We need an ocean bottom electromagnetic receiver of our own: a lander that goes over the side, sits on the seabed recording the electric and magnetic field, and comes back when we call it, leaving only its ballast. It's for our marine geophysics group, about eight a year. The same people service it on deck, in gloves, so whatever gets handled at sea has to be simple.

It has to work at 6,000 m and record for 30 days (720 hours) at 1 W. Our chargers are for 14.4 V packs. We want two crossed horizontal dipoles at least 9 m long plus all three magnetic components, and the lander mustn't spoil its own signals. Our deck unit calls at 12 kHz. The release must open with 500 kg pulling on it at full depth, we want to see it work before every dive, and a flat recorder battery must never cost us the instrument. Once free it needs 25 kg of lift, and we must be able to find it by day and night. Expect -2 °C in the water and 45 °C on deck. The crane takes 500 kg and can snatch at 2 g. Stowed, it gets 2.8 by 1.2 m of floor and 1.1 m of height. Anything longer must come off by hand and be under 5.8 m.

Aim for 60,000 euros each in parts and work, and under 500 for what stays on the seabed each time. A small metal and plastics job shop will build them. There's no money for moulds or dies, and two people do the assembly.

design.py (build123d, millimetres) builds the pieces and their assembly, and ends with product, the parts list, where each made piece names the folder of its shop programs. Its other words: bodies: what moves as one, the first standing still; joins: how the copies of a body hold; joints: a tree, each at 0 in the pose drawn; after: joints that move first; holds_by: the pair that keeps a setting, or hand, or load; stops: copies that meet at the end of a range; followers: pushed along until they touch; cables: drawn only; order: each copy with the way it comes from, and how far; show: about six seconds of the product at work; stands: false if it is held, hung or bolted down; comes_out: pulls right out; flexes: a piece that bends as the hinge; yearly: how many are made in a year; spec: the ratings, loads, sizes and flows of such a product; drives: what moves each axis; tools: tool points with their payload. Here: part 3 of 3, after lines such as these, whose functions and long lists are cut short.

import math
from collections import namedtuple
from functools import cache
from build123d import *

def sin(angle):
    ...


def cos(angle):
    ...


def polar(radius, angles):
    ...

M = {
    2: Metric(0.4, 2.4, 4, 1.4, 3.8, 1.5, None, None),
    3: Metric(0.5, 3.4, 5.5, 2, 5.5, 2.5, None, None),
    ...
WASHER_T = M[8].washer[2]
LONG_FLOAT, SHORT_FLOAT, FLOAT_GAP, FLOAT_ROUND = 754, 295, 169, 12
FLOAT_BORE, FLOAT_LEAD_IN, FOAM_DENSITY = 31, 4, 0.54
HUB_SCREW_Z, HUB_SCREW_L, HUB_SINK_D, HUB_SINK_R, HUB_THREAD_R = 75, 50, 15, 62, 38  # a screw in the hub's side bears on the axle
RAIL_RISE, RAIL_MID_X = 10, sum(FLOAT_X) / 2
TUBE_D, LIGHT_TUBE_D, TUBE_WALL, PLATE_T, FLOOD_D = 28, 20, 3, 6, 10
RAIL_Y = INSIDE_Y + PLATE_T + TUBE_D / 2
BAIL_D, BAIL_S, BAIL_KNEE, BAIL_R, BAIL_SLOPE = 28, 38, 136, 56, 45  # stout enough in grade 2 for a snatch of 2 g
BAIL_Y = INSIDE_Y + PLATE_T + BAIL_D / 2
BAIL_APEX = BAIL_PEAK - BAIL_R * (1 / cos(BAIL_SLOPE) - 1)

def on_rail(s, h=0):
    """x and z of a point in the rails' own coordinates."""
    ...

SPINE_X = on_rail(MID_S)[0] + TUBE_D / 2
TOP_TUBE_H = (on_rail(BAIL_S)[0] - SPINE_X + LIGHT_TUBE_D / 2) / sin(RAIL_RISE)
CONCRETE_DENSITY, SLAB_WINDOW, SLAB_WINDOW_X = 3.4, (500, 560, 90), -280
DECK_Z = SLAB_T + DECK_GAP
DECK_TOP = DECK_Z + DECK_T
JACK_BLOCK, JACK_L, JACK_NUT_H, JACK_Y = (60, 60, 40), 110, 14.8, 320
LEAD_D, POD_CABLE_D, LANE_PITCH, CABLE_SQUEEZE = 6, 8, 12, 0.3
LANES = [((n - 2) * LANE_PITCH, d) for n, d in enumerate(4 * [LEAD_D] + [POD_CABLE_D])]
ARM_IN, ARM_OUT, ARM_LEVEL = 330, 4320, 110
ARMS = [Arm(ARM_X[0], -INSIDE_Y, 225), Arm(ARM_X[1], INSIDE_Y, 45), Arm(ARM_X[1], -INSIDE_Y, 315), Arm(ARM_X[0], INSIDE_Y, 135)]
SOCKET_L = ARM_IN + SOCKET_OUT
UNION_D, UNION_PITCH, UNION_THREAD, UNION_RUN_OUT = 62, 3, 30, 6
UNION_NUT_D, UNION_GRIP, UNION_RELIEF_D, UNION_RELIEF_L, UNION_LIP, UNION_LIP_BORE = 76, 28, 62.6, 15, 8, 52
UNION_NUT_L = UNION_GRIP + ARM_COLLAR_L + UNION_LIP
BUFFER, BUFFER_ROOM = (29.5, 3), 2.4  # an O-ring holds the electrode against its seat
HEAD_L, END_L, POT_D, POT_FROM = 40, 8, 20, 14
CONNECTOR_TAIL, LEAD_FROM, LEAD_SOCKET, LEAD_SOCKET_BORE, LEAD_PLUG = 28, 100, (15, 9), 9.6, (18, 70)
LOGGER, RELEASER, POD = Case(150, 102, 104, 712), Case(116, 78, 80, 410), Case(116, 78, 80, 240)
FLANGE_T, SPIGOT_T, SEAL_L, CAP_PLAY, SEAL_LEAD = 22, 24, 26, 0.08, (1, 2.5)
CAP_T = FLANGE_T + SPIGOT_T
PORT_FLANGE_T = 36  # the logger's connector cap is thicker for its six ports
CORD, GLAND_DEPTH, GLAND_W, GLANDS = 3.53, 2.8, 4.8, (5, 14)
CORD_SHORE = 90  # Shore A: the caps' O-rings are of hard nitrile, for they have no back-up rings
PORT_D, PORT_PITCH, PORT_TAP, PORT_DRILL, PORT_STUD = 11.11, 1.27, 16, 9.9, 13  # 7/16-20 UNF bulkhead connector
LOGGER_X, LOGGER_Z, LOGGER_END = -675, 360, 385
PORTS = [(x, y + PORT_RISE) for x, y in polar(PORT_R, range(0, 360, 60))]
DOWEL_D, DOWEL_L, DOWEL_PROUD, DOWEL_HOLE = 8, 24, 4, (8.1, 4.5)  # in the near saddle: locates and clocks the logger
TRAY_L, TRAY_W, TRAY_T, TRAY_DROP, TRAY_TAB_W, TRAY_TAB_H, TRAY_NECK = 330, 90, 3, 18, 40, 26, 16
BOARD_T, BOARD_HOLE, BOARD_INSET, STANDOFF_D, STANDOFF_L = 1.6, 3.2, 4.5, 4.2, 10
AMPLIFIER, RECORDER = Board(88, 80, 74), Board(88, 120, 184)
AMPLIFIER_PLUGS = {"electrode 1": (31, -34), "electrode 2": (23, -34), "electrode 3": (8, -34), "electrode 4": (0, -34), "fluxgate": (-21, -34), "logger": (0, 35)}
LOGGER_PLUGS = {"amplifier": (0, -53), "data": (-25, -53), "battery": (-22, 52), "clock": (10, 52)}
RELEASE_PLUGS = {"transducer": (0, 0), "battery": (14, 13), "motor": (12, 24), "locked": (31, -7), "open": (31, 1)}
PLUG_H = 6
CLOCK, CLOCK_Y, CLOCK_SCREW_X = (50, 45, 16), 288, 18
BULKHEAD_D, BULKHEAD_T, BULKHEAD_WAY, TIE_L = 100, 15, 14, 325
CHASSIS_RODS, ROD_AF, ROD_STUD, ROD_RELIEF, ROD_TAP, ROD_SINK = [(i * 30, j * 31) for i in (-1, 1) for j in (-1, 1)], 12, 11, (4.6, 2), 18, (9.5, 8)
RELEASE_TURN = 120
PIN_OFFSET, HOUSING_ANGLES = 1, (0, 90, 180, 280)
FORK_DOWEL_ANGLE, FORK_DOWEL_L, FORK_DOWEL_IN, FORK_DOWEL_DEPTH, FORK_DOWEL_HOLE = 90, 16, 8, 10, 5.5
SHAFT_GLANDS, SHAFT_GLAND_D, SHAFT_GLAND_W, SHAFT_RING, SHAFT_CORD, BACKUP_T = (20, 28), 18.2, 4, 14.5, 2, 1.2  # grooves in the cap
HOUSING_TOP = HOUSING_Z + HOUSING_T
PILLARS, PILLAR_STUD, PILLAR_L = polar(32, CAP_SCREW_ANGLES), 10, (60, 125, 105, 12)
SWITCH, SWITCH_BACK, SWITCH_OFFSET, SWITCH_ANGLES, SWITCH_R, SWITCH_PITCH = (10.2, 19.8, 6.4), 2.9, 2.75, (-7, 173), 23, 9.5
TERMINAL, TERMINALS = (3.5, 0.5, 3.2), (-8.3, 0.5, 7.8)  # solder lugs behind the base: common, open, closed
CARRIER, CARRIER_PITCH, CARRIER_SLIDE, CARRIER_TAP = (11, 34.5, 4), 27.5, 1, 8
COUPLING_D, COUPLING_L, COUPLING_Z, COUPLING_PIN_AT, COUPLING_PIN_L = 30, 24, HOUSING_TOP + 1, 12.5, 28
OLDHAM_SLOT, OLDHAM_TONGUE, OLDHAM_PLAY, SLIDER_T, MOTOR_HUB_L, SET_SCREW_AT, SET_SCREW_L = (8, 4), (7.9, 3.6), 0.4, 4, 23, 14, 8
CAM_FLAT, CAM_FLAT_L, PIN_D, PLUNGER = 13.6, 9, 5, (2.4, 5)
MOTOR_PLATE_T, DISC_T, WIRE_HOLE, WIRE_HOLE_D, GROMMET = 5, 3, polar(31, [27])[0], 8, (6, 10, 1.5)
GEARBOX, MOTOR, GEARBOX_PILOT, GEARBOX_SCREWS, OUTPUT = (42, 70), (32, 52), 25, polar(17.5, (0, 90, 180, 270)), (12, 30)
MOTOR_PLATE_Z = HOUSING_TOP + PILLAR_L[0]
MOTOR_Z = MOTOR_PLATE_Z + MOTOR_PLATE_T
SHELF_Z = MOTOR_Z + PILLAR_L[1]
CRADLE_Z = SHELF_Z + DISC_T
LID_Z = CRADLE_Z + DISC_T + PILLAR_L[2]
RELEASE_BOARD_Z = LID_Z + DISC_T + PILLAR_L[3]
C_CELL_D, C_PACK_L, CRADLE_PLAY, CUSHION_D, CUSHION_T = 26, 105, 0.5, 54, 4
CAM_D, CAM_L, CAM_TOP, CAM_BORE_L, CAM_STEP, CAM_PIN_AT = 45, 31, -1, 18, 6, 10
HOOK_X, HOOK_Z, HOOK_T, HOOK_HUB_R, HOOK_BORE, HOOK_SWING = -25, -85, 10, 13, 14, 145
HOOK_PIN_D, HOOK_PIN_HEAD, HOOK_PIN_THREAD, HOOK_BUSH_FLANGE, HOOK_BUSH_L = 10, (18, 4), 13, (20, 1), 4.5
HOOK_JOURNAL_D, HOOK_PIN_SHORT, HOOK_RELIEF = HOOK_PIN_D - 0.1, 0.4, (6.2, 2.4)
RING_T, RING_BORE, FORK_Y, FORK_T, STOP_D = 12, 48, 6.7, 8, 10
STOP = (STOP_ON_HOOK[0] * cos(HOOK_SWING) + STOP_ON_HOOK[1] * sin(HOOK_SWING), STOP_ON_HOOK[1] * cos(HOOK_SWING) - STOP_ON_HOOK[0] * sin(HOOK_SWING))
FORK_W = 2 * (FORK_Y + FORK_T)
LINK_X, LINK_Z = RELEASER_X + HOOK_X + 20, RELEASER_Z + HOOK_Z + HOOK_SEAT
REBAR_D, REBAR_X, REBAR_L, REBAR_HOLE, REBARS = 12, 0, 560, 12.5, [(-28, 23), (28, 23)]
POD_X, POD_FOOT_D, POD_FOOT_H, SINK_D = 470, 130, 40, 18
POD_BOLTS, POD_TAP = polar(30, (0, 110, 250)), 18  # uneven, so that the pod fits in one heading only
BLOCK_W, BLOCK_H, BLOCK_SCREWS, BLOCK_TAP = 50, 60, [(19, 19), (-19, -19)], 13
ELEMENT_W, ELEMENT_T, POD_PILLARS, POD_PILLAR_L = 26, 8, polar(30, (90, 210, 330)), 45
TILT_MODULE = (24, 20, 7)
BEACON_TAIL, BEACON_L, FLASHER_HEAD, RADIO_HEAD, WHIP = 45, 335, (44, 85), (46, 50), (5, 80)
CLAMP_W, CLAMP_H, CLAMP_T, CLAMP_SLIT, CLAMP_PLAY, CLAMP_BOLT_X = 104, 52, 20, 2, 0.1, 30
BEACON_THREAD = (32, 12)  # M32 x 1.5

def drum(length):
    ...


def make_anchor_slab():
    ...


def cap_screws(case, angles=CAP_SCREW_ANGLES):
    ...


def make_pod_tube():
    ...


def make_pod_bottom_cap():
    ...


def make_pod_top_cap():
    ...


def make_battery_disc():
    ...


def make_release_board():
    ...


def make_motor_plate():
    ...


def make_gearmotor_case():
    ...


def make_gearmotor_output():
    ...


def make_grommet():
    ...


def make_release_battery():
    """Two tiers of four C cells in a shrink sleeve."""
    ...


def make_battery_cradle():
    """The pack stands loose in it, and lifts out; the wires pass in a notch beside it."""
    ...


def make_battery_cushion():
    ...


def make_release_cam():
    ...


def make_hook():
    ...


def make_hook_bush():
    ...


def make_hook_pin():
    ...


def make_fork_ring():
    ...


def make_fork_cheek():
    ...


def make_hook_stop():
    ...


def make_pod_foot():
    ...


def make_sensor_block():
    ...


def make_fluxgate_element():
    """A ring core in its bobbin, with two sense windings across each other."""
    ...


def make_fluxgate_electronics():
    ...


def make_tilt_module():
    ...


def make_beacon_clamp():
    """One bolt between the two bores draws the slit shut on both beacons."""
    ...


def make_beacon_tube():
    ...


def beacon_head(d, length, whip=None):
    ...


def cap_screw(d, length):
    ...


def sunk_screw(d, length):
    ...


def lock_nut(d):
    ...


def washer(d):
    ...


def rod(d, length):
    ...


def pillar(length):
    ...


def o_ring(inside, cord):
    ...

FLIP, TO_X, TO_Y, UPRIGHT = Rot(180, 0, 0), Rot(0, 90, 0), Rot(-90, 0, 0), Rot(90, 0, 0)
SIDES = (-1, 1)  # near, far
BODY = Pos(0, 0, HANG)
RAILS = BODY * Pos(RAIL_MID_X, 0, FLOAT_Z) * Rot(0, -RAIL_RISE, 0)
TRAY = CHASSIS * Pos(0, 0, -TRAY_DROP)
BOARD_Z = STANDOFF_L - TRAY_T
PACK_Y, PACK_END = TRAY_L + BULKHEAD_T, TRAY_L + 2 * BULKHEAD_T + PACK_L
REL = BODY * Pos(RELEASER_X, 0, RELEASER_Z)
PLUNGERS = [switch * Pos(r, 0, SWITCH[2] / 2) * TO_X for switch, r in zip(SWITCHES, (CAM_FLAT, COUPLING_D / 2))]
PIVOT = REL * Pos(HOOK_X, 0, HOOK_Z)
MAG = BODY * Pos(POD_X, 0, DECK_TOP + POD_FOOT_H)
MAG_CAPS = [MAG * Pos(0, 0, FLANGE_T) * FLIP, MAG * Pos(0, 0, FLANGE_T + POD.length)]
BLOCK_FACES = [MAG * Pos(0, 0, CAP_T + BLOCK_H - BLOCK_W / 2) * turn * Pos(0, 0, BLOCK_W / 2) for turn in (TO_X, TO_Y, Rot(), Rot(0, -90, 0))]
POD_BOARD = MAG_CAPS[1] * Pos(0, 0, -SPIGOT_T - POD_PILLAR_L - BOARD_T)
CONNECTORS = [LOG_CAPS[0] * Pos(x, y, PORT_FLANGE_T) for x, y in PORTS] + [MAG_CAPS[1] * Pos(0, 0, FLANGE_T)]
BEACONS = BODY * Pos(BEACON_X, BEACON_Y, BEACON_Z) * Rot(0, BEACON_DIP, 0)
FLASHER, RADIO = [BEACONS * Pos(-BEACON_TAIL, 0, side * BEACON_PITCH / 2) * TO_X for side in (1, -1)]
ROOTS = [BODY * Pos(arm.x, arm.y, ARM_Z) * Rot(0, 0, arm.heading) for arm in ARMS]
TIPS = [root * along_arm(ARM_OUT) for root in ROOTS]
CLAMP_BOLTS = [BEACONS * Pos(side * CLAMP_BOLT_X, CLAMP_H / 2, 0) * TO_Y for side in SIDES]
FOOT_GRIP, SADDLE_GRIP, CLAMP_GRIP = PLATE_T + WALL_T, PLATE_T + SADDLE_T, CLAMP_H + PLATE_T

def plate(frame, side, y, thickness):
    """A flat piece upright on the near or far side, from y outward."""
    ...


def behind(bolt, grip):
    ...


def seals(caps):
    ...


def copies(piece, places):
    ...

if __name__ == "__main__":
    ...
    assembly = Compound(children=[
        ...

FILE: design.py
        REL * Pos(0, 0, MOTOR_PLATE_Z) * make_motor_plate(),  # Motor plate-1
        REL * Pos(*WIRE_HOLE, MOTOR_PLATE_Z) * make_grommet(),  # Grommet-1
        REL * Pos(0, 0, MOTOR_Z) * make_gearmotor_case(),  # Gearmotor case-1
        REL * Pos(0, 0, MOTOR_Z) * make_gearmotor_output(),  # Gearmotor output-1
        *copies(cap_screw(4, 10), [*(REL * Pos(x, y, MOTOR_PLATE_Z) * FLIP for x, y in GEARBOX_SCREWS), *(REL * Pos(x, y, RELEASE_BOARD_Z + BOARD_T) for x, y in PILLARS), *(POD_BOARD * Pos(x, y, 0) * FLIP for x, y in POD_PILLARS)]),  # Screw M4x10, thread lock
        *copies(pillar(PILLAR_L[1]), [REL * Pos(x, y, MOTOR_Z) for x, y in PILLARS]),  # Motor pillar
        *copies(make_battery_disc(), [REL * Pos(0, 0, z) for z in (SHELF_Z, LID_Z)]),  # Battery disc
        REL * Pos(0, 0, CRADLE_Z) * make_battery_cradle(),  # Battery cradle-1
        *copies(pillar(PILLAR_L[2]), [REL * Pos(x, y, CRADLE_Z + DISC_T) for x, y in PILLARS]),  # Battery pillar
        REL * Pos(0, 0, CRADLE_Z) * make_release_battery(),  # Release battery-1
        REL * Pos(0, 0, LID_Z - CUSHION_T) * make_battery_cushion(),  # Battery cushion-1
        *copies(pillar(PILLAR_L[3]), [REL * Pos(x, y, LID_Z + DISC_T) for x, y in PILLARS]),  # Board pillar
        REL * Pos(0, 0, RELEASE_BOARD_Z) * make_release_board(),  # Release board-1
        REL * Pos(0, 0, CAM_TOP) * make_release_cam(),  # Release cam-1
        REL * Pos(PIN_OFFSET, CAM_D / 2, CAM_TOP - CAM_PIN_AT) * UPRIGHT * rod(PIN_D, CAM_D),  # Cam pin-1
        REL * Pos(*cap_screws(RELEASER, [FORK_DOWEL_ANGLE])[0], FORK_DOWEL_IN - FORK_DOWEL_L) * rod(PIN_D, FORK_DOWEL_L),  # Fork dowel-1
        REL * Pos(0, 0, -RING_T) * make_fork_ring(),  # Fork ring-1
        *copies(make_fork_cheek(), [plate(PIVOT, side, FORK_Y, FORK_T) for side in SIDES]),  # Fork cheek
        PIVOT * Pos(STOP[0], FORK_W / 2, STOP[1]) * UPRIGHT * make_hook_stop(),  # Hook stop-1
        *copies(cap_screw(6, 45), [REL * Pos(x, y, -RING_T) * FLIP for x, y in cap_screws(RELEASER)]),  # Fork screw
        PIVOT * Pos(0, HOOK_T / 2, 0) * UPRIGHT * make_hook(),  # Hook-1
        *copies(make_hook_bush(), [PIVOT * turn * Pos(0, 0, HOOK_T / 2) for turn in (UPRIGHT, TO_Y)]),  # Hook bush
        *copies(washer(10), [PIVOT * turn * Pos(0, 0, HOOK_T / 2 + HOOK_BUSH_FLANGE[1]) for turn in (UPRIGHT, TO_Y)]),  # Wave washer
        PIVOT * Pos(0, -FORK_W / 2, 0) * UPRIGHT * make_hook_pin(),  # Hook pin-1

        MAG * Pos(0, 0, -POD_FOOT_H) * make_pod_foot(),  # Pod foot-1
        *copies(sunk_screw(8, 70), [BODY * Pos(POD_X + x, y, DECK_Z) * FLIP for x, y in POD_BOLTS]),  # Pod screw, thread lock
        MAG * Pos(0, 0, FLANGE_T) * make_pod_tube(),  # Pod tube-1
        MAG_CAPS[0] * make_pod_bottom_cap(),  # Pod bottom cap-1
        MAG_CAPS[1] * make_pod_top_cap(),  # Pod top cap-1
        *copies(o_ring(POD.seal - 6, CORD), seals(MAG_CAPS)),  # Pod O-ring
        MAG * Pos(0, 0, CAP_T) * make_sensor_block(),  # Sensor block-1
        *copies(cap_screw(5, 70), [MAG * Pos(x, y, CAP_T + BLOCK_H) for x, y in BLOCK_SCREWS]),  # Block screw
        *copies(make_fluxgate_element(), BLOCK_FACES[:3]),  # Fluxgate element
        BLOCK_FACES[3] * make_tilt_module(),  # Tilt module-1
        *copies(pillar(POD_PILLAR_L), [MAG_CAPS[1] * Pos(x, y, -SPIGOT_T) * FLIP for x, y in POD_PILLARS]),  # Pod pillar
        POD_BOARD * make_fluxgate_electronics(),  # Fluxgate electronics-1

        *copies(make_beacon_clamp(), [BEACONS * Pos(side * CLAMP_BOLT_X - CLAMP_T / 2, 0, 0) * TO_X for side in SIDES]),  # Beacon clamp
        *copies(washer(6), CLAMP_BOLTS),  # Washer M6
        *copies(cap_screw(6, 70), [bolt * Pos(0, 0, WASHER_T) for bolt in CLAMP_BOLTS]),  # Clamp bolt
        *copies(lock_nut(6), [behind(bolt, CLAMP_GRIP) for bolt in CLAMP_BOLTS]),  # Clamp nut
        FLASHER * make_beacon_tube(),  # Flasher-1
        FLASHER * Pos(0, 0, BEACON_L) * beacon_head(*FLASHER_HEAD),  # Flasher head-1
        RADIO * make_beacon_tube(),  # Radio beacon-1
        RADIO * Pos(0, 0, BEACON_L) * beacon_head(*RADIO_HEAD, WHIP),  # Radio beacon head-1
    ])


# ---------------------------------------------------------------- product


def at(frame, x=0, y=0, z=0):
    return [round(v, 2) for v in (frame * Pos(x, y, z)).position]


def way(frame, x=0, y=0, z=0):
    return [round(v, 4) for v in (frame * Pos(x, y, z)).position - frame.position]


def each(piece, *numbers):
    """Copies by number: each("Foot", 1, 4) is Foot-1 to Foot-4."""
    return [f"{piece}-{n}" for n in range(numbers[0], numbers[-1] + 1)]


def made(name, material, finish, **more):
    return {name: {"folder": name.lower().replace(" ", "_"), "material": material, "finish": finish, **more}}


def bought(name, what, material=None, finish=None, **more):
    return {name: {"bought": what, **({"material": material} if material else {}), **({"finish": finish} if finish else {}), **more}}


def thread(d, z0, z1, male=False, xy=(0, 0), pitch=None):
    return {"male": male, "d": d, "pitch": pitch or M[d].pitch, "from": [*xy, z0], "to": [*xy, z1]}


def pillar_threads(length):
    return [thread(4, 0, -PILLAR_STUD, True), thread(4, length, length - PILLAR_STUD)]


def put(names, side=None, travel=60, **more):
    return {"put": [names] if isinstance(names, str) else names, **({"from": list(side), "travel": travel} if side else {}), **more}


def group(name, *steps):
    return {"group": name, "steps": list(steps)}


def route(frame, *points):
    """Points of a cable, each x, y, z and the way that the cable heads there."""
    return [["frame", at(frame, x, y, z), way(frame, *Vector(heading).normalized())] for x, y, z, heading in points]


def cable(d, finish, *routes):
    return {"d": d, "finish": finish, "through": [point for stretch in routes for point in stretch]}


TI, ALU, POM, A4 = "titanium grade 2", "aluminium 6061-T6", "acetal (POM)", "stainless steel 316"
METAL, BLACK, GREY, ORANGE = "titanium", "black plastic", "grey plastic", "#f0431f plastic"
X, Y, Z, NX, NY, NZ = (1, 0, 0), (0, 1, 0), (0, 0, 1), (-1, 0, 0), (0, -1, 0), (0, 0, -1)
FLOAT_GRAMS = [round(drum(length).volume * FOAM_DENSITY / 1000, -2) for length in (LONG_FLOAT, SHORT_FLOAT)]
SLAB_GRAMS = round(make_anchor_slab().volume * CONCRETE_DENSITY / 1000, -3)
GEARMOTOR = "DC gear motor 12 V 20 W, 32 mm, with planetary gearbox 42 mm 936:1, 15 N m, keyed shaft"
BEACON = "with cells and pressure switch, 7300 m"
BEACON_STUD, BEACON_SOCKET = [thread(BEACON_THREAD[0], 0, -BEACON_THREAD[1], True, pitch=1.5)], [thread(BEACON_THREAD[0], BEACON_L, BEACON_L - BEACON_THREAD[1] - 3, pitch=1.5)]
SWITCH_UNIT = "subminiature microswitch DIN 41635 B, pin plunger, solder lugs, 30 V 0.1 A"
THRUST_BEARING = "thrust ball bearing 51102, 15 x 28 x 9"
SYNTACTIC = f"syntactic foam float, {1000 * FOAM_DENSITY:.0f} kg/m3, coated and pressure-tested for 6000 m"

PIECES = {}
for name in ("Rail", "Cheek", "Gusset", "End tab", "Cross tube", "Centre post", "Rear post", "Foot", "Saddle lug", "Bail", "Top tube", "Spine", "Handle", "Beacon plate", "Axle",
             "Anchor link", "Logger strap", "Logger tube", "Logger connector cap", "Logger blind cap", "Releaser tube", "Shaft cap", "Transducer cap",
             "Cage post", "Cage ring", "Release shaft", "Fork ring", "Fork cheek", "Hook stop", "Hook", "Release cam", "Pod tube", "Pod bottom cap", "Pod top cap"):
    PIECES |= made(name, TI, METAL)
for name in ("Deck", "Side wall", "Jack block", "Socket chock", "Arm collar", "Tip adapter", "Electrode guard", "Saddle", "Hub", "Float spacer"):
    PIECES |= made(name, "HDPE", BLACK)
for name in ("Collar seat", "Collar cap", "Pod foot", "Beacon clamp", "Cable clamp"):
    PIECES |= made(name, POM, BLACK)
for name in ("Shaft bush", "Battery bulkhead"):
    PIECES |= made(name, POM, "white plastic")
for name in ("Staff bush", "Electrode head", "Electrode end"):
    PIECES |= made(name, "PVC", GREY)
for name in ("Bearing housing", "Motor plate", "Switch carrier"):
    PIECES |= made(name, ALU, "anodised aluminium")
for name in ("Amplifier board", "Logger board", "Release board"):
    PIECES |= made(name, "FR4", "green")
for name, what in (("Hub bolt, thread lock", "ISO4017 M16x70"), ("Washer M8", "ISO7089 M8"), ("Bolt M8x35", "ISO4017 M8x35"), ("Bolt M8x45", "ISO4017 M8x45"), ("Bolt M8x50", "ISO4017 M8x50"), ("Collar bolt, thread lock", "ISO4762 M8x130"),
                   ("Lock nut M8", "ISO7040 M8"), ("Hub screw", f"ISO4762 M8x{HUB_SCREW_L}"), ("Jack screw", f"ISO4017 M16x{JACK_L}"), ("Jack nut", "ISO4032 M16"), ("Cage screw", "ISO4762 M6x100"), ("Cap screw", "ISO4762 M6x25"),
                   ("Fork screw", "ISO4762 M6x45"), ("Pod screw, thread lock", "ISO10642 M8x70"), ("Washer M6", "ISO7089 M6"), ("Clamp bolt", "ISO4762 M6x70"), ("Clamp nut", "ISO7040 M6"),
                   ("Cam pin", "ISO2338 5x45"), ("Fork dowel", f"ISO2338 {PIN_D}x{FORK_DOWEL_L}"), ("Block screw", "ISO4762 M5x70"), ("Saddle dowel", f"ISO2338 {DOWEL_D}x{DOWEL_L}")):
    PIECES |= bought(name, what, TI, METAL)
for name, what in (("Tray screw", "ISO4762 M5x12"), ("Board standoff", "STANDOFF M3x10"), ("Screw M3x8", "ISO4762 M3x8"), ("Tie rod nut", "ISO7040 M5"),
                   ("Housing screw", "ISO4762 M5x25"), ("Rod screw", "ISO4762 M5x20"), ("Carrier screw, thread lock", "ISO4762 M3x10"), ("Switch screw", "ISO4762 M2x10"), ("Bulkhead screw", "ISO4762 M5x16"), ("Screw M4x10, thread lock", "ISO4762 M4x10"),
                   ("Set screw, thread lock", f"ISO4026 M4x{SET_SCREW_L}")):
    PIECES |= bought(name, what, A4, "stainless steel")
for name, what in (("Tip screw", "ISO4762 M5x16"), ("Cable clamp screw", "ISO4762 M5x30")):
    PIECES |= bought(name, what, "PA6", BLACK)
for name, case in (("Logger O-ring", LOGGER), ("Releaser O-ring", RELEASER), ("Pod O-ring", POD)):
    PIECES |= bought(name, f"ORING {case.seal - 6}x{CORD}-{CORD_SHORE}", "rubber NBR")
for name, length in zip(("Short pillar", "Motor pillar"), PILLAR_L[:2]):  # these clamp the motor plate and hold the gearmotor against its torque
    PIECES |= bought(name, f"hexagon pillar M4 x {length}, male / female, A4-70", A4, "stainless steel", threads=pillar_threads(length))
for name, length in zip(("Battery pillar", "Board pillar"), PILLAR_L[2:]):
    look = ("PA6-GF30", BLACK) if name == "Battery pillar" else (ALU, "aluminium")  # the pack's sleeve may lean on these
    PIECES |= bought(name, f"hexagon pillar M4 x {length}, male / female", *look, threads=pillar_threads(length))
PIECES |= {
    **made("Battery disc", "ABS", "white plastic"),
    **made("Battery cradle", "ABS", "white plastic"),
    **made("Hook bush", "phenolic laminate", "brown plastic"),
    **made("Rail cap", "PVC", BLACK),
    **made("Guard plug", "PTFE", "white plastic"),
    **made("Strap liner", "rubber EPDM", "black rubber"),
    **made("Arm socket", "HDPE", BLACK, threads=[thread(UNION_D, SOCKET_L, SOCKET_L - UNION_THREAD, True, pitch=UNION_PITCH)]),
    **made("Union nut", POM, BLACK, threads=[thread(UNION_D, 0, UNION_NUT_L - UNION_LIP - UNION_RELIEF_L, pitch=UNION_PITCH)]),
    **made("Flag", "fabric", "#c4143c fabric"),
    **made("Tray", "aluminium 5052-H32", "aluminium"),
    **made("Chassis rod", ALU, "aluminium", threads=[thread(6, -ROD_STUD, -ROD_RELIEF[1], True)]),
    **made("Coupling", "stainless steel 303", "stainless steel"),
    **made("Motor hub", "stainless steel 303", "stainless steel"),
    **made("Coupling slider", "phosphor bronze", "bronze"),
    **made("Sensor block", "phenolic laminate", "brown plastic"),
    **made("Hook pin", TI, METAL, threads=[thread(8, -FORK_W - HOOK_PIN_THREAD, HOOK_PIN_SHORT - FORK_W - HOOK_RELIEF[1], True)]),
    **bought("Long float", SYNTACTIC, "resin", ORANGE, grams=FLOAT_GRAMS[0]),
    **bought("Short float", SYNTACTIC, "resin", ORANGE, grams=FLOAT_GRAMS[1]),
    **bought("Anchor slab", "precast baryte concrete slab 1200 x 800 x 65, C40, 3.4 t/m3, with a window and two layers of basalt mesh", "concrete", "#a8a49a paint", grams=SLAB_GRAMS),
    **bought("Anchor bar", f"glass-fibre reinforcing bar {REBAR_D} x {REBAR_L}", "glass fibre", "light grey", grams=130),
    **bought("Wave washer", "light wave spring washer 10.5 x 20 x 0.15, free height 0.9, 25 N at 0.5", "nickel alloy X-750", "nickel", grams=0.3),  # the two keep the hook shut while the cam turns to lock it, so that no finger is near
    **bought("Hub washer", "large washer ISO 7093 M16", TI, METAL),
    **bought("Flag staff", "pultruded glass-fibre rod 16 x 1060", "glass fibre", "#4d7482 plastic", grams=410),
    **bought("Electrode connector", "underwater connector, one pin, M10", "polyurethane", BLACK, grams=12, threads=[thread(10, 0, POT_FROM, True)]),
    **bought("Arm", "straight length of PE 100 pipe, 50 x 4.6", "HDPE", BLACK, grams=2910),
    **bought("Arm lead", "screened underwater cable, 6 mm, with in-line plug and push-on socket", "rubber CR", "black rubber", grams=260),
    **bought("Silver foil", "fine silver strip 11 x 0.5, chloridised", "silver", "silver", grams=12),
    **bought("Potting", "epoxy potting resin", "resin", "#c9a45c plastic", grams=11),
    **bought("Porous sleeve", "porous polyethylene filter tube 35 x 2", "HDPE", "white plastic", grams=25),
    **bought("Electrode filler", "silica and silver chloride powder", "silica", "light grey", grams=160),
    **bought("Bulkhead connector", "underwater bulkhead connector, micro circular, 7/16-20, with face O-ring, 80 MPa", TI, METAL, grams=40, threads=[thread(PORT_D, 0, -PORT_STUD, True, pitch=PORT_PITCH)]),
    **bought("Cable plug", "underwater cable plug, micro circular, keyed, with locking sleeve, 80 MPa mated", POM, "#c4141e plastic", grams=25),
    **bought("Relief valve", "self-acting pressure relief valve 7/16-20, opens at 0.7 bar, with face seal and bleed, 80 MPa", TI, METAL, grams=18, threads=[thread(PORT_D, 0, -PORT_STUD, True, pitch=PORT_PITCH)]),
    **bought("Atomic clock", "chip-scale atomic clock module 3.3 V 0.12 W", ALU, "aluminium", grams=60, threads=[thread(3, 0, 7, xy=(side * CLOCK_SCREW_X, 0)) for side in SIDES]),
    **bought("Tie rod", f"ROD M5x{TIE_L}", "PA6-GF30", BLACK),
    **bought("Desiccant", "silica gel cartridge 30 g, self-adhesive", "PC", "white plastic", grams=40),
    **bought("Logger battery", "lithium-ion battery pack 14.4 V 66.5 Ah, 76 cells 18650 of 3.5 Ah, with protection, fuse, thermistor and charging input", "PVC", "blue plastic", grams=3900),
    **bought("Release battery", "lithium manganese dioxide battery pack 12 V 14.8 Ah, 8 C cells, 5 A, with protection diodes and thermal fuse", "PVC", "blue plastic", grams=520),
    **bought("Battery cushion", "self-adhesive foam pad 54 x 4", "foam", "dark grey", grams=1),
    **bought("Transducer", "acoustic transducer 12 kHz 50 W, 22 nF, 350 ohm, 6000 m, tested to 80 MPa, M16 stud with face seal", "polyurethane", "#3a3032 plastic", grams=750, threads=[thread(16, 0, -18, True)]),
    **bought("Electrode buffer", "ORING {}x{}".format(*BUFFER), "rubber NBR"),
    **bought("Pod pillar", f"hexagon pillar M4 x {POD_PILLAR_L}, male / female", "PA6", "white plastic", threads=pillar_threads(POD_PILLAR_L)),
    **bought("Grommet", "rubber grommet, bore 6, for a hole of 8 in a plate of 5", "rubber EPDM", "black rubber"),
    **bought("Coupling pin", f"slotted spring pin ISO 8752 5 x {COUPLING_PIN_L}", "stainless spring steel 301", "stainless steel", grams=2.7),
    **bought("Ball bearing inner ring", "BEARING 6902"),
    **bought("Ball bearing outer ring", "BEARING 6902"),
    **bought("Shaft O-ring", f"ORING {SHAFT_RING}x{SHAFT_CORD}", "rubber NBR"),
    **bought("Back-up ring", "split PTFE back-up ring 15 x 18.2 x 1.2", "PTFE", "white plastic", grams=0.2, flexible=True),
    **bought("Thrust bearing shaft washer", THRUST_BEARING, "bearing steel 100Cr6", "steel", grams=15),
    **bought("Thrust bearing housing washer", THRUST_BEARING, "bearing steel 100Cr6", "steel", grams=8),
    **bought("Microswitch", SWITCH_UNIT, "PBT-GF30", BLACK, grams=2),
    **bought("Switch plunger", SWITCH_UNIT, POM, "red plastic", grams=0.1),
    **bought("Gearmotor case", GEARMOTOR, "steel C45", "steel", grams=640, threads=[thread(4, 0, 9, xy=p) for p in GEARBOX_SCREWS]),
    **bought("Gearmotor output", GEARMOTOR, "steel C45", "steel", grams=60),
    **bought("Fluxgate element", "ring-core fluxgate sensor, core 20 x 1, 60 uT", "copper", "copper", grams=14),
    **bought("Fluxgate electronics", "three-axis fluxgate driver module 12 V 0.3 W, outputs about half its supply", "FR4", "green", grams=45),
    **bought("Tilt module", "two-axis tilt sensor module 12 V 0.02 W, potted", "resin", BLACK, grams=6),
    **bought("Flasher", f"submersible xenon flasher {BEACON}", TI, METAL, grams=850, threads=BEACON_SOCKET),
    **bought("Flasher head", f"submersible xenon flasher {BEACON}", "PC", "#2c2a30 plastic", grams=150, threads=BEACON_STUD),
    **bought("Radio beacon", f"submersible VHF radio beacon {BEACON}", TI, METAL, grams=850, threads=BEACON_SOCKET),
    **bought("Radio beacon head", f"submersible VHF radio beacon {BEACON}", POM, "#2c2a30 plastic", grams=120, threads=BEACON_STUD),
}

ELECTRODE_PIECES = ("Electrode head", "Electrode connector", "Silver foil", "Potting", "Porous sleeve", "Electrode filler", "Electrode end", "Electrode buffer")


def side_frame_joins(n):
    """TIG welds under argon."""
    return [[a, b, "weld"] for a, b in (
        (f"Rail-{n}", f"Cheek-{n}"), (f"Rail-{n}", f"Gusset-{n}"), (f"Rail-{n}", f"End tab-{n}"), (f"Rail-{n}", f"Centre post-{n}"), (f"Rail-{n}", f"Rear post-{n}"),
        (f"Centre post-{n}", f"Cheek-{n}"), (f"Rear post-{n}", f"Gusset-{n}"), (f"Centre post-{n}", f"Foot-{2 * n - 1}"), (f"Rear post-{n}", f"Foot-{2 * n}"),
        ("Cross tube-1", f"Cheek-{n}"), ("Cross tube-2", f"Gusset-{n}"), ("Cross tube-3", f"End tab-{n}"), ("Cross tube-2", f"Saddle lug-{2 * n - 1}"), ("Cross tube-3", f"Saddle lug-{2 * n}"),
        ("Bail-1", f"Cheek-{n}"), ("Bail-1", f"Rail-{n}"), ("Spine-1", f"Cheek-{n}"), (f"Fork cheek-{n}", "Fork ring-1"), (f"Fork cheek-{n}", "Hook stop-1"))]


def arm_joins(n):
    """Socket, chocks, wall, deck and collar are hot-gas welded; the tip adapter is fused to the pipe's end."""
    return [
        *([chock, other, "weld"] for chock in each("Socket chock", 2 * n - 1, 2 * n) for other in ("Deck-1", f"Arm socket-{n}")),
        [f"Arm socket-{n}", f"Side wall-{1 if ARMS[n - 1].y < 0 else 2}", "weld"],
        [f"Arm collar-{n}", f"Arm-{n}", "weld"],
        [f"Tip adapter-{n}", f"Arm-{n}", "weld"],
        [f"Arm lead-{n}", f"Electrode connector-{n}", "press"],
        [f"Silver foil-{n}", f"Electrode connector-{n}", "solder"],
        [f"Potting-{n}", f"Electrode head-{n}", "glue"],
        [f"Porous sleeve-{n}", f"Electrode head-{n}", "press"],
        [f"Porous sleeve-{n}", f"Electrode end-{n}", "press"],
    ]


JOINS = [
    *side_frame_joins(1), *side_frame_joins(2), *(join for n in (1, 2, 3, 4) for join in arm_joins(n)),
    ["Top tube-1", "Bail-1", "weld"], ["Spine-1", "Top tube-1", "weld"], ["Spine-1", "Cross tube-1", "weld"], ["Handle-1", "Spine-1", "weld"], ["Beacon plate-1", "Rail-2", "weld"],
    *([piece, "Deck-1", "weld"] for piece in each("Side wall", 1, 2) + each("Jack block", 1, 4)), ["Saddle dowel-1", "Saddle-1", "press"],
    *([cap, tube, "glue"] for cap, tube in zip(each("Rail cap", 1, 7), ["Rail-1", "Rail-2", "Rail-1", *each("Centre post", 1, 2), *each("Rear post", 1, 2)])), ["Staff bush-1", "Rail-2", "glue"],
    ["Flag staff-1", "Staff bush-1", "glue"], ["Flag-1", "Flag staff-1", "glue"],  # the flag's sleeve is also sewn shut
    *([f"Strap liner-{n}", f"Logger strap-{n}", "glue"] for n in (1, 2)),
    *([clamp, beacon, "clamp"] for clamp in each("Beacon clamp", 1, 2) for beacon in ("Flasher-1", "Radio beacon-1")),
    *([f"Cable plug-{n}", f"Bulkhead connector-{n}", "press"] for n in range(1, 8)),  # pushed on, then held by its screwed sleeve
    *([standoff, "Tray-1", "press"] for standoff in each("Board standoff", 1, 8)),
    *([bush, "Hook-1", "press"] for bush in each("Hook bush", 1, 2)),
    ["Coupling pin-1", "Coupling-1", "press"], ["Ball bearing inner ring-1", "Release shaft-1", "press"],
    *([sensor, "Sensor block-1", "glue"] for sensor in each("Fluxgate element", 1, 3) + ["Tilt module-1"]),
    ["Shaft bush-1", "Shaft cap-1", "press"], ["Fork dowel-1", "Shaft cap-1", "press"], ["Cam pin-1", "Release cam-1", "press"], ["Desiccant-1", "Tray-1", "glue"],
    ["Battery cushion-1", "Battery disc-2", "glue"],
]


def sealed_cap(cap, rings, first, side):
    return [put(cap), *(put(f"{rings}-{n}", side, 40) for n in (first, first + 1))]


def arm_steps(n):
    tip, out, inward = TIPS[n - 1], way(ROOTS[n - 1], x=1), way(ROOTS[n - 1], x=-1)
    ahead, back, aside = way(tip, z=1), way(tip, z=-1), way(tip, y=1)
    return [
        group(f"electrode {n}", put(f"Electrode head-{n}"), put(f"Electrode connector-{n}", back), put(f"Silver foil-{n}", ahead), put(f"Potting-{n}", in_place="poured"),
              put(f"Porous sleeve-{n}", ahead, 220), put(f"Electrode filler-{n}", ahead, 220), put(f"Electrode end-{n}", ahead)),  # the filler is a powder, poured and tamped
        group(f"arm {n}", put(f"Arm-{n}"), put(f"Union nut-{n}", inward, 460), put(f"Arm collar-{n}", inward, 450), put(f"Tip adapter-{n}", ahead), put(f"@electrode {n}", ahead), put(f"Arm lead-{n}", in_place="threaded"),
              put(f"Electrode guard-{n}", ahead, 320), put(f"Electrode buffer-{n}", ahead), put(f"Guard plug-{n}", ahead), put(each("Tip screw", 2 * n - 1, 2 * n), aside, 20)),
        put(f"@arm {n}", out, 440),
    ]


def outward(piece, first, count, travel, near=NY, far=Y):
    """The near side's copies, then the far side's."""
    return [put(each(piece, first, first + count - 1), near, travel), put(each(piece, first + count, first + 2 * count - 1), far, travel)]


FRAME_STEPS = [
    put("Rail-1"), put(["Cheek-1", "Gusset-1", "End tab-1"], Y), put(["Centre post-1", "Rear post-1"], NZ, 130), put(each("Foot", 1, 2), Y),
    put(each("Cross tube", 1, 3), Y), put(each("Saddle lug", 1, 2), Y, 640), put(each("Saddle lug", 3, 4), Y, 180),
    group("far side", put("Rail-2"), put(["Cheek-2", "Gusset-2", "End tab-2"], NY), put(["Centre post-2", "Rear post-2"], NZ, 130), put(each("Foot", 3, 4), NY), put("Beacon plate-1", Y)),
    put("@far side", Y), put("Bail-1", way(RAILS, z=1), 120), put("Top tube-1", way(RAILS, z=-1), path=[way(RAILS, z=-60), way(RAILS, x=-60)]), put("Spine-1", X), put("Handle-1", way(RAILS, x=1)),
]
RELEASER_STEPS = [
    group("release shaft", put("Release shaft-1"), put(["Ball bearing inner ring-1", "Ball bearing outer ring-1"], NZ, 70)),
    group("motor", put(["Gearmotor case-1", "Gearmotor output-1"]), put("Motor plate-1", NZ, 40), put(each("Screw M4x10, thread lock", 1, 4), NZ, 20), put("Grommet-1", NZ, 20),
          put("Motor hub-1", NZ, 30), put("Set screw, thread lock-1", Y, 20)),
    group("fork", put("Fork ring-1"), put(each("Fork cheek", 1, 2), NZ), put("Hook stop-1", Y, 40)),
    group("battery lid", put("Battery disc-2"), put("Battery cushion-1", NZ, 20)),
    group("hook", put("Hook-1"), put("Hook bush-1", NY, 20), put("Hook bush-2", Y, 20)),
    group("transducer cap", *sealed_cap("Transducer cap-1", "Releaser O-ring", 3, NZ), put("Relief valve-2", Y, 20), put("Transducer-1", Z, 30)),
    group("releaser tube", put("Releaser tube-1"), put("@transducer cap", Z), put(each("Cage post", 1, 4), Z, 80), put("Cage ring-1", Z, 20), put(each("Cage screw", 1, 4), Z, 110)),
    group("releaser", *sealed_cap("Shaft cap-1", "Releaser O-ring", 1, Z), *(put(f"{piece}-{n}", NZ, 40) for n in (2, 1) for piece in ("Back-up ring", "Shaft O-ring")), put(["Shaft bush-1", "Fork dowel-1"], NZ, 20), put("@release shaft", Z, 80),
          put(["Thrust bearing shaft washer-1", "Thrust bearing housing washer-1"], Z), put("Bearing housing-1", Z), put(each("Housing screw", 1, 4), Z, 40),
          put("Coupling-1", Z, 30), put("Coupling pin-1", Y, 40), put("Coupling slider-1", Z, 20), put(each("Switch carrier", 1, 2), Z, 40), put(each("Carrier screw, thread lock", 1, 4), Z, 20),
          *(put([f"Microswitch-{n}", f"Switch plunger-{n}"], way(PLUNGERS[n - 1], z=1), 30) for n in (1, 2)), put(each("Switch screw", 1, 4), Z, 20), put(each("Short pillar", 1, 4), Z, 20),
          put("@motor", Z, 40), put(each("Motor pillar", 1, 4), Z, 20), put("Battery disc-1", Z, 20), put("Battery cradle-1", Z, 20), put(each("Battery pillar", 1, 4), Z, 20),
          put("Release battery-1", Z, 120), put("@battery lid", Z, 20), put(each("Board pillar", 1, 4), Z, 20), put("Release board-1", Z, 20),
          put(each("Screw M4x10, thread lock", 5, 8), Z, 20), put("Release cam-1", NZ, 30), put("Cam pin-1", Y, 50), put("@releaser tube", Z, 380), put("@fork", NZ), put(each("Fork screw", 1, 4), NZ, 50),
          put("@hook", NZ, 100), put(each("Wave washer", 1, 2), NZ, 40), put("Hook pin-1", NY), put("Lock nut M8-13", Y, 20)),
    put(each("Collar seat", 1, 2), X, 80), put("@releaser", X, 120, path=[[70, 0, 0], [0, 0, 560]]), put(each("Collar cap", 1, 2), X, 80),
    put(each("Washer M8", 9, 12), X, 20), put(each("Collar bolt, thread lock", 1, 4), X, 145),
]
FLOAT_STEPS = [
    put("Long float-1", (-0.6, 0, 0.8), 500), put("Axle-1", NY, 960), put(each("Short float", 1, 2), (0.6, 0, 0.8), 500),
    put("Float spacer-1", NZ, 100, path=[[0, 0, -100], [400, 0, 0]]), put("Axle-2", NY, 960),
    *(put([f"{piece}-{n}", f"{piece}-{n + 2}"], side, 110) for piece in ("Hub", "Hub washer", "Hub bolt, thread lock") for n, side in ((1, NY), (2, Y))), put(each("Hub screw", 1, 4), X, 60),
]
POD_STEPS = [
    group("pod lid", *sealed_cap("Pod top cap-1", "Pod O-ring", 3, NZ), put("Bulkhead connector-7", Z, 20), put(each("Pod pillar", 1, 3), NZ, 20), put("Fluxgate electronics-1", NZ, 20), put(each("Screw M4x10, thread lock", 9, 11), NZ, 20)),
    group("pod", *sealed_cap("Pod bottom cap-1", "Pod O-ring", 1, Z), put("Sensor block-1", Z), put(each("Block screw", 1, 2), Z, 80),
          *(put(f"Fluxgate element-{n}", side, 20) for n, side in ((1, X), (2, Y), (3, Z))), put("Tilt module-1", NX, 20), put("Pod tube-1", Z, 120), put(each("Cap screw", 9, 12), NZ, 40), put("@pod lid", Z, 100), put(each("Cap screw", 13, 16), Z, 40)),
    put("@pod", X, 260), put("Pod foot-1", X, 200), put(each("Pod screw, thread lock", 1, 3), NZ, 80),
]
BASE_STEPS = [
    group("base", put("Deck-1"), put(each("Socket chock", 1, 8), Z), put(each("Side wall", 1, 2), Z, 150), *(put(f"Arm socket-{n + 1}", way(root, x=1), 420) for n, root in enumerate(ROOTS)),
          put(each("Jack block", 1, 4), Z), put(each("Cable clamp", 1, 2), Z, 30), put(each("Cable clamp screw", 1, 4), Z, 40)),
    put("@base", NZ, 420), *outward("Bolt M8x45", 1, 4, 60), *outward("Washer M8", 13, 4, 25, Y, NY), *outward("Lock nut M8", 1, 4, 25, Y, NY),
]
LOGGER_STEPS = [
    group("battery cage", put("Battery bulkhead-1"), put(each("Tie rod", 1, 4), Y, 30), put(each("Tie rod nut", 1, 4), NY, 20)),
    group("tray", put("Tray-1"), put(each("Board standoff", 1, 8), NZ, 20), put(["Amplifier board-1", "Logger board-1", "Atomic clock-1"], Z, 30), put(each("Screw M3x8", 1, 8), Z, 20), put(each("Screw M3x8", 9, 10), NZ, 20)),
    group("blind cap", *sealed_cap("Logger blind cap-1", "Logger O-ring", 3, NY)),
    group("logger", *sealed_cap("Logger connector cap-1", "Logger O-ring", 1, Y), put("Relief valve-1", Z, 20), put(each("Bulkhead connector", 1, 6), NY, 20), put(each("Chassis rod", 1, 4), Y, 20),
          put("@tray", Y, 340), put(each("Tray screw", 1, 2), Y, 20), put("@battery cage", Y), put(each("Rod screw", 1, 4), Y, 40), put(each("Bulkhead screw", 1, 2), NY, 20),
          put("Logger battery-1", Y, 300), put("Battery bulkhead-2", Y, 30), put(each("Tie rod nut", 5, 8), Y, 20),
          put("Desiccant-1", NZ, 30), put("Logger tube-1", Y, 700), put(each("Cap screw", 1, 4), NY, 55), put("@blind cap", Y), put(each("Cap screw", 5, 8), Y, 40)),
    put("@logger", Z, 200), put(each("Strap liner", 1, 2), Z, 110), put(each("Logger strap", 1, 2), Z, 110), put(each("Washer M8", 1, 4), Z, 20), put(each("Bolt M8x35", 1, 4), Z, 40),
    put(each("Cable plug", 1, 6), NY, 30), put("Cable plug-7", Z, 30),
]
SADDLE_STEPS = [put(each("Saddle", 1, 2), NZ, 200), put("Saddle dowel-1", Z, 30), *outward("Washer M8", 5, 2, 20), *outward("Bolt M8x50", 1, 2, 55), *outward("Lock nut M8", 9, 2, 25, Y, NY)]
FITTING_STEPS = [
    put(each("Rail cap", 1, 2), way(RAILS, x=-1), 40), put(each("Rail cap", 4, 7), NZ, 40), put(["Rail cap-3", "Staff bush-1"], way(RAILS, x=1), 70), put("Flag staff-1", way(RAILS, x=1), 80), put("Flag-1", way(RAILS, x=1), 270),
    put(each("Beacon clamp", 1, 2), Y), *(put([f"{beacon}-1", f"{beacon} head-1"], way(BEACONS, x=1), 120) for beacon in ("Flasher", "Radio beacon")),
    put(each("Washer M6", 1, 2), Y, 20), put(each("Clamp bolt", 1, 2), Y, 80), put(each("Clamp nut", 1, 2), NY, 14),
]
DECK_STEPS = [
    group("anchor", put("Anchor link-1"), put(each("Anchor bar", 1, 2), NX, 450), put("Anchor slab-1", in_place="poured")),
    put("@anchor", NZ, 260),  # with the hook open; it is then swung shut and locked
    *(step for n in (1, 2, 3, 4) for step in (group(f"jack {n}", put(f"Jack screw-{n}"), put(f"Jack nut-{n}", NZ, 90)), put(f"@jack {n}", Z, 80))),
    *(step for n in (1, 2, 3, 4) for step in arm_steps(n)),
]


def to_logger(lane, port):
    """Along the deck, out behind the near wall, under the rail and up into a plug."""
    x, z = LOGGER_X + PORTS[port][0], LOGGER_Z + PORTS[port][1]
    y, d = LANES[lane]
    side, deck, out = 9 * lane, DECK_TOP + d / 2, -466 - 0.2 * (z - LOGGER_Z)
    return route(BODY, (-140, y, deck, NX), (-410 - side, y, deck, NX), (-470 - side, y - 60, deck, NY), (-470 - side, -170, deck, NY), (-560 - side, -262, 125, (-1, -1, 0.7)),
                 (x + 10, -390, 195, (-0.3, -1, 0.5)), (x, out - 10, 285, Z), (x, out - 10, z - 35, Z)) + route(CONNECTORS[port], (0, 0, 56, NZ))


def electrode_lead(n, lane, port):
    """On from the in-line plug in the arm's root, out of the socket and past the anchor link."""
    arm = ARMS[n - 1]
    side = math.copysign(1, arm.y)
    deck = [(130, side * 108, DECK_TOP + 4, NX), (20, side * 70, DECK_TOP + 4, NX)] if arm.x > 0 else [(-20, side * 55, DECK_TOP + 14, (-1, -side, -0.3))]
    return cable(LEAD_D, "black rubber", route(ROOTS[n - 1], (LEAD_FROM, 0, 0, NX), (-100, 0, -12, NX), (-ARM_IN, 0, -12, NX)), route(BODY, *deck), to_logger(lane, port))

def plugged(board, z, xy, heading=NZ):
    return (xy[0], board + xy[1], z + BOARD_T + PLUG_H, heading)


def port_lead(port, board, xy, over=()):
    """From a bulkhead connector's tail to a plug on the tray."""
    x, z = PORTS[port][0], PORTS[port][1] + TRAY_DROP
    rise = [] if z > 25 else [((x + xy[0]) / 2, 25, 30, (0, 1, 0.3))]
    return cable(2, "white plastic", route(TRAY, (x, PORT_TAIL_Y, z, Y), (x, 0, z, Y), *rise, *over, plugged(board.y, BOARD_Z, xy)))


def releaser_lead(finish, start, offset, plug, pin=0):
    """Up through the holes in the discs, and over into a plug on the release board."""
    x, y = WIRE_HOLE[0] + offset[0], WIRE_HOLE[1] + offset[1]
    px, py = RELEASE_PLUGS[plug][0] + pin * (plug != "motor"), RELEASE_PLUGS[plug][1] + pin * (plug == "motor")
    holes = [(x, y, z, Z) for z in (MOTOR_PLATE_Z, SHELF_Z, LID_Z, RELEASE_BOARD_Z + BOARD_T + PLUG_H + 2) if z > start[-1][2]]
    return cable(1.4 if pin else 2, finish, route(REL, *start, *holes, ((x + px) / 2, (y + py) / 2, RELEASE_BOARD_Z + 19, (px - x, py - y, 0)), plugged(0, RELEASE_BOARD_Z, (px, py))))


def switch_lead(n, pin):
    """From the common or the closed lug, up, and round the coupling to the grommet."""
    x, y = SWITCH_R + SWITCH_BACK + TERMINAL[0] - 1, SWITCH_OFFSET + TERMINALS[0 if pin < 0 else -1]
    lug = SWITCH_ANGLES[n] + math.degrees(math.atan2(y, x))
    rise = [(*polar(math.hypot(x, y), [lug])[0], SWITCH_Z + z, Z) for z in (TERMINAL[2] / 2, 10)]
    round_coupling = [(*polar(23 + pin, [a])[0], SWITCH_Z + 40 - a / 8, (sin(a), -cos(a), 0.3)) for a in (135, 90, 45) if n]
    return releaser_lead("white plastic", rise + round_coupling, (0.75 * pin, 0.75 * (2 * n - 1)), ("locked", "open")[n], pin)


def transducer_lead():
    """Its slack lies coiled under the cap, so that the tube draws off the chassis."""
    top = FLANGE_T + RELEASER.length - SPIGOT_T
    coil = [(*polar(14 + 2 * k, [180 - 90 * k])[0], top - 2.5, (sin(180 - 90 * k), -cos(180 - 90 * k), 0)) for k in range(11)]
    return cable(2, "black plastic", route(REL, (0, 0, top + CAP_T - 18, NZ), (0, 0, top, NZ), (-5, -9, top - 6, (-1, -0.6, 0)), *coil, (0, -34, top - 2.5, NX), (-24, -14, top - 6, Y), (-9, 0, top - 8, X),
                                          plugged(0, RELEASE_BOARD_Z, RELEASE_PLUGS["transducer"])))


def element_lead(n, *start):
    """With a turn of slack, so that the lid lifts off."""
    slack = [(*polar(22 + 3 * n, [a])[0], 116 + a / 18 + 3 * n, (-sin(a), cos(a), 0.1)) for a in range((90, 180, 0, 270)[n - 1], 541, 90)]
    way_up = (2 * cos(90 * n + 45), 2 * sin(90 * n + 45) - 28)
    return cable(2, "white plastic", route(MAG, *start, *slack), route(POD_BOARD, (*way_up, -30, Z), (*way_up, 0, Z), (6 * n - 15, -21, 7, Y), (6 * n - 15, -15, 7, Y)))


SWITCH_Z, ELEMENT_Z, APEX = HOUSING_TOP + CARRIER[2] + SWITCH[2] / 2, CAP_T + BLOCK_H - BLOCK_W / 2, RAILS * Pos(BAIL_S, 0, BAIL_APEX) * Rot(0, RAIL_RISE, 0)
PORT_TAIL_Y = PORT_STUD - PORT_FLANGE_T - SPIGOT_T
COIL = BODY * Pos(SPINE_X - LIGHT_TUBE_D / 2, 0, on_rail(BAIL_S, TOP_TUBE_H)[1])
LASHING = RAILS * Pos(BAIL_S, BAIL_Y, BAIL_KNEE) * Rot(90 - BAIL_SLOPE, 0, 0) * Pos(0, 0, 75)

# Supply rails
#   14.4 V, 70 mA: logger battery, fuse F1, diode D1 and main switch Q1 of the logger board; feeds its 3.3 V converter and, through the load switch Q4, the amplifier board
#     A link in the deck cable turns Q1 on, and it holds itself; a command turns it off for storage (under 10 uA)
#   12 V, 27 mA: low-drop regulator of the amplifier board; through an 8-core cable, the fluxgate and the tilt module in the pod
#     At a pack of 13 V, or at the set end, the logger closes its files and opens Q4: the clock alone (13 mA) then runs 21 days on the last tenth of the pack
#   3.3 V, 110 mA: converter of the logger board; controller, card, motion and temperature sensors, atomic clock (40 mA). The amplifier board has a linear 3.3 V of its own (10 mA)
#   12 V, 3.5 A peak: release battery and fuse F1 of the release board; a DRV8871 bridge to the gearmotor (limit 2 A), another to the transducer (pulses of 10 ms), 3.3 V regulator (1 mA: 20 months of listening)
# Sensors and drives
#   electrodes 1 to 4: a lead through each arm to ports 1, 2, 5 and 6, then to the two chopper amplifiers; fluxgate and tilt: port 3, then dividers; one converter samples all at once
#   port 4, under a blank plug: data, time, the wake link, and a lead to the pack's charging input (2 A)
#   gearmotor: two cores to the bridge; microswitches "locked" and "open": two cores each to the controller, which stops the motor at them; transducer: coaxial lead to the receiver and driver
#   There is no brake, fan or stop button; the beacons have their own cells and pressure switches
CABLES = [
    electrode_lead(1, 0, 0), electrode_lead(3, 1, 5), electrode_lead(4, 2, 4), electrode_lead(2, 3, 1),
    cable(POD_CABLE_D, "black rubber", route(CONNECTORS[6], (0, 0, 56, Z)), route(BODY, (430, -25, 512, (-1, -0.4, 0)), (260, -66, 490, NX), (112, -68, 490, NX), (74, -100, 505, (-0.2, -1, 0.6)), (90, -110, 610, Z)),
          route(COIL, (25, -110, 26, NX), (-22, -125, -8, NZ), (20, -140, -48, X), (58, -155, -5, Z), (18, -170, 30, NX), (-20, -185, -8, NZ)),
          route(BODY, (64, -170, 525, NZ), (64, -150, 410, NZ), (64, -130, 260, NZ), (55, -60, 125, (-0.3, 1, -0.5)), (-40, 22, DECK_TOP + 16, NX)), to_logger(4, 2)),
    *(port_lead(port, AMPLIFIER, AMPLIFIER_PLUGS[plug]) for port, plug in ((0, "electrode 1"), (1, "electrode 2"), (5, "electrode 3"), (4, "electrode 4"), (2, "fluxgate"))),
    port_lead(3, RECORDER, LOGGER_PLUGS["data"], [(-30, 110, 32, Y)]),
    cable(3, "grey plastic", route(TRAY, plugged(AMPLIFIER.y, BOARD_Z, AMPLIFIER_PLUGS["logger"], Z), (0, 120, 32, Y), plugged(RECORDER.y, BOARD_Z, LOGGER_PLUGS["amplifier"]))),
    cable(3, "grey plastic", route(TRAY, (10, CLOCK_Y - 16, CLOCK[2], Z), (10, 254, 34, NY), plugged(RECORDER.y, BOARD_Z, LOGGER_PLUGS["clock"]))),
    cable(4, "red plastic", route(TRAY, (0, PACK_Y, TRAY_DROP + 2, NY), (0, TRAY_L, TRAY_DROP + 2, NY), (-10, 290, 34, (-0.3, -1, 0.1)), (-19, 256, 36, (-0.2, -1, 0)), plugged(RECORDER.y, BOARD_Z, LOGGER_PLUGS["battery"]))),
    cable(2, "red plastic", route(TRAY, (PORTS[3][0] - 2.5, PORT_TAIL_Y, PORTS[3][1] + TRAY_DROP, Y), (PORTS[3][0] - 2.5, 0, PORTS[3][1] + TRAY_DROP, Y), (-38, 110, 36, Y), (-34, 270, 34, Y), (-4, TRAY_L - 6, TRAY_DROP - 2, Y), (-4, PACK_Y, TRAY_DROP - 2, Y))),
    *(releaser_lead(finish, [(WIRE_HOLE[0] + x, WIRE_HOLE[1] + y, CRADLE_Z + C_PACK_L, Z)], (x, y), "battery", pin) for finish, pin, x, y in (("red plastic", -1, -2.8, -1.1), ("black plastic", 1, -1.5, -2.4))),
    *(releaser_lead(finish, [(*polar(MOTOR[0] / 2, [a])[0], MOTOR_Z + GEARBOX[1] + MOTOR[1] - 10, (cos(a), sin(a), 0))], offset, "motor", pin) for finish, pin, a, offset in (("red plastic", -1, 24, (-0.1, 2.8)), ("black plastic", 1, 36, (-1.6, 2)))),
    *(switch_lead(n, pin) for n in (0, 1) for pin in (-1, 1)),
    transducer_lead(),
    element_lead(1, (BLOCK_W / 2 + 4, 0, ELEMENT_Z + ELEMENT_W / 2 + 1, Z)),
    element_lead(2, (0, BLOCK_W / 2 + 4, ELEMENT_Z + ELEMENT_W / 2 + 1, Z)),
    element_lead(3, (0, -8, CAP_T + BLOCK_H + ELEMENT_T, Z)),
    element_lead(4, (-BLOCK_W / 2 - 4, 0, ELEMENT_Z + TILT_MODULE[0] / 2, Z)),
    cable(4, "grey plastic", route(POD_BOARD, (0, 0, BOARD_T + 9, Z)), route(CONNECTORS[6], (0, 0, -PORT_STUD, Z))),
    # A lashing of two turns on the bail's far leg
    cable(7, "black fabric", route(LASHING, *((*polar(BAIL_D / 2 + 4, [a])[0], a / 45, (-sin(a), cos(a), 0.07)) for a in range(0, 721, 90)))),
    # The floating recovery line, tied round the far rail
    cable(12, "#e0485a fabric", route(RAILS * Pos(325, RAIL_Y, 0), (0, 0, -21, NY), (4, -21, 0, Z), (8, 0, 21, Y), (10, 23, 0, NZ)),
          route(BODY, (372, 422, 300, NZ), (335, 416, -230, NZ), (370, 416, -480, (0.3, 0, -1)), (580, 416, -1045, (0.5, 0, -1)), (700, 416, -1185, X), (1220, 416, -1090, (1, 0, 0.25)), (2290, 416, -790, (1, 0, 0.3)))),
    cable(24, "#ecd43c fabric", route(APEX, (-8, 0, 110, (-0.3, 0, -1)), (-40, 0, 15, NZ), (0, 0, -27, X), (40, 0, 15, Z), (8, 0, 110, (-0.3, 0, 1)))),
    cable(56, "#ecd43c fabric", route(APEX, (6, 0, 90, Z), (10, 0, 780, Z))),
    cable(14, "#e8dca0 fabric", route(APEX, (-310, 30, -135, (2, 0, 1)), (215, 30, 125, (2, 0, 1)))),
]

SWITCH_TRAVEL, RELEASE_SPEED = COUPLING_D / 2 - CAM_FLAT, 32
ARM_RISE = 30
product = {
    "name": "Ocean bottom electromagnetic receiver (underwater lander)",
    "yearly": 8,
    "pieces": PIECES,
    "bodies": {
        "frame": [],
        "release shaft": ["Release shaft-1", "Release cam-1", "Cam pin-1", "Coupling-1", "Coupling pin-1", "Coupling slider-1", "Motor hub-1", "Set screw, thread lock-1", "Gearmotor output-1",
                          "Thrust bearing shaft washer-1", "Ball bearing inner ring-1"],
        "locked switch": ["Switch plunger-1"],
        "open switch": ["Switch plunger-2"],
        "hook": ["Hook-1", *each("Hook bush", 1, 2)],
        "anchor": ["Anchor slab-1", "Anchor link-1", *each("Anchor bar", 1, 2)],
        **{f"arm tip {n}": [*(f"{piece}-{n}" for piece in ("Arm lead", "Tip adapter", "Electrode guard", "Guard plug", *ELECTRODE_PIECES)), *each("Tip screw", 2 * n - 1, 2 * n)] for n in (1, 2, 3, 4)},
    },
    "joins": JOINS,
    "joints": [
        {"name": "release", "type": "hinge", "on": "frame", "moves": "release shaft", "at": at(REL), "axis": NZ, "range": [0, RELEASE_TURN]},
        {"name": "hook", "type": "hinge", "on": "frame", "moves": "hook", "at": at(PIVOT), "axis": Y, "range": [0, HOOK_SWING], "after": {"release": RELEASE_TURN}, "holds_by": ["Hook-1", "Release cam-1"]},
        {"name": "anchor", "type": "slide", "on": "frame", "moves": "anchor", "at": at(BODY, LINK_X, 0, LINK_Z), "axis": NZ, "range": [0, 900], "comes_out": True,
         "after": {"release": RELEASE_TURN, "hook": HOOK_SWING}, "holds_by": "load"},  # on the seabed the slab stays and the floats lift the frame off it
        *({"name": name, "type": "slide", "on": "frame", "moves": name, "at": at(plunger), "axis": way(plunger, z=1), "range": travel}
          for name, plunger, travel in zip(("locked switch", "open switch"), PLUNGERS, ([0, SWITCH_TRAVEL], [-SWITCH_TRAVEL, 0]))),
        *({"name": f"arm {n}", "type": "hinge", "on": "frame", "moves": f"arm tip {n}", "at": at(root, ARM_LEVEL), "axis": way(root, y=-1), "range": [0, ARM_RISE], "flexes": f"Arm-{n}", "holds_by": "load"} for n, root in enumerate(ROOTS, 1)),
    ],
    "followers": [{"joint": name, "between": [f"Switch plunger-{n}", "Coupling-1"], "toward": -1} for n, name in ((1, "locked switch"), (2, "open switch"))],
    "stops": [{"joint": "hook", "at": HOOK_SWING, "between": ["Hook-1", "Hook stop-1"]}],
    "drives": [{"joint": "release", "by": ["Gearmotor case-1", "Gearmotor output-1"], "rated": 15, "peak": 22, "speed": RELEASE_SPEED, "brake": False}],
    "tools": [{"on": "Hook-1", "at": at(BODY, LINK_X, 0, LINK_Z), "payload_kg": 500}],
    "cables": CABLES,
    "order": FRAME_STEPS + RELEASER_STEPS + SADDLE_STEPS + BASE_STEPS + FLOAT_STEPS + POD_STEPS + LOGGER_STEPS + FITTING_STEPS + DECK_STEPS,
    "show": [
        {"move": {f"arm {n}": ARM_RISE for n in (1, 2, 3, 4)}, "seconds": 0.9},
        {"move": {"release": RELEASE_TURN}, "seconds": RELEASE_TURN / RELEASE_SPEED},
        {"move": {"hook": HOOK_SWING}, "seconds": 0.4},
        {"move": {"anchor": 900}, "seconds": 0.9},
        {"move": {f"arm {n}": 0 for n in (1, 2, 3, 4)}, "seconds": 0.8},
    ],
    "stands": False,
    "spec": {"grams": 415000, "depth_m": 6000, "volts": 14.4, "watts": 1, "run_hours": 720, "ip": 68, "use": "outdoor, wet, sea", "celsius": [-2, 45], "ambient": 45,
             "loads": [{"on": "Anchor link-1", "newtons": 4900, "way": NZ}]},
}
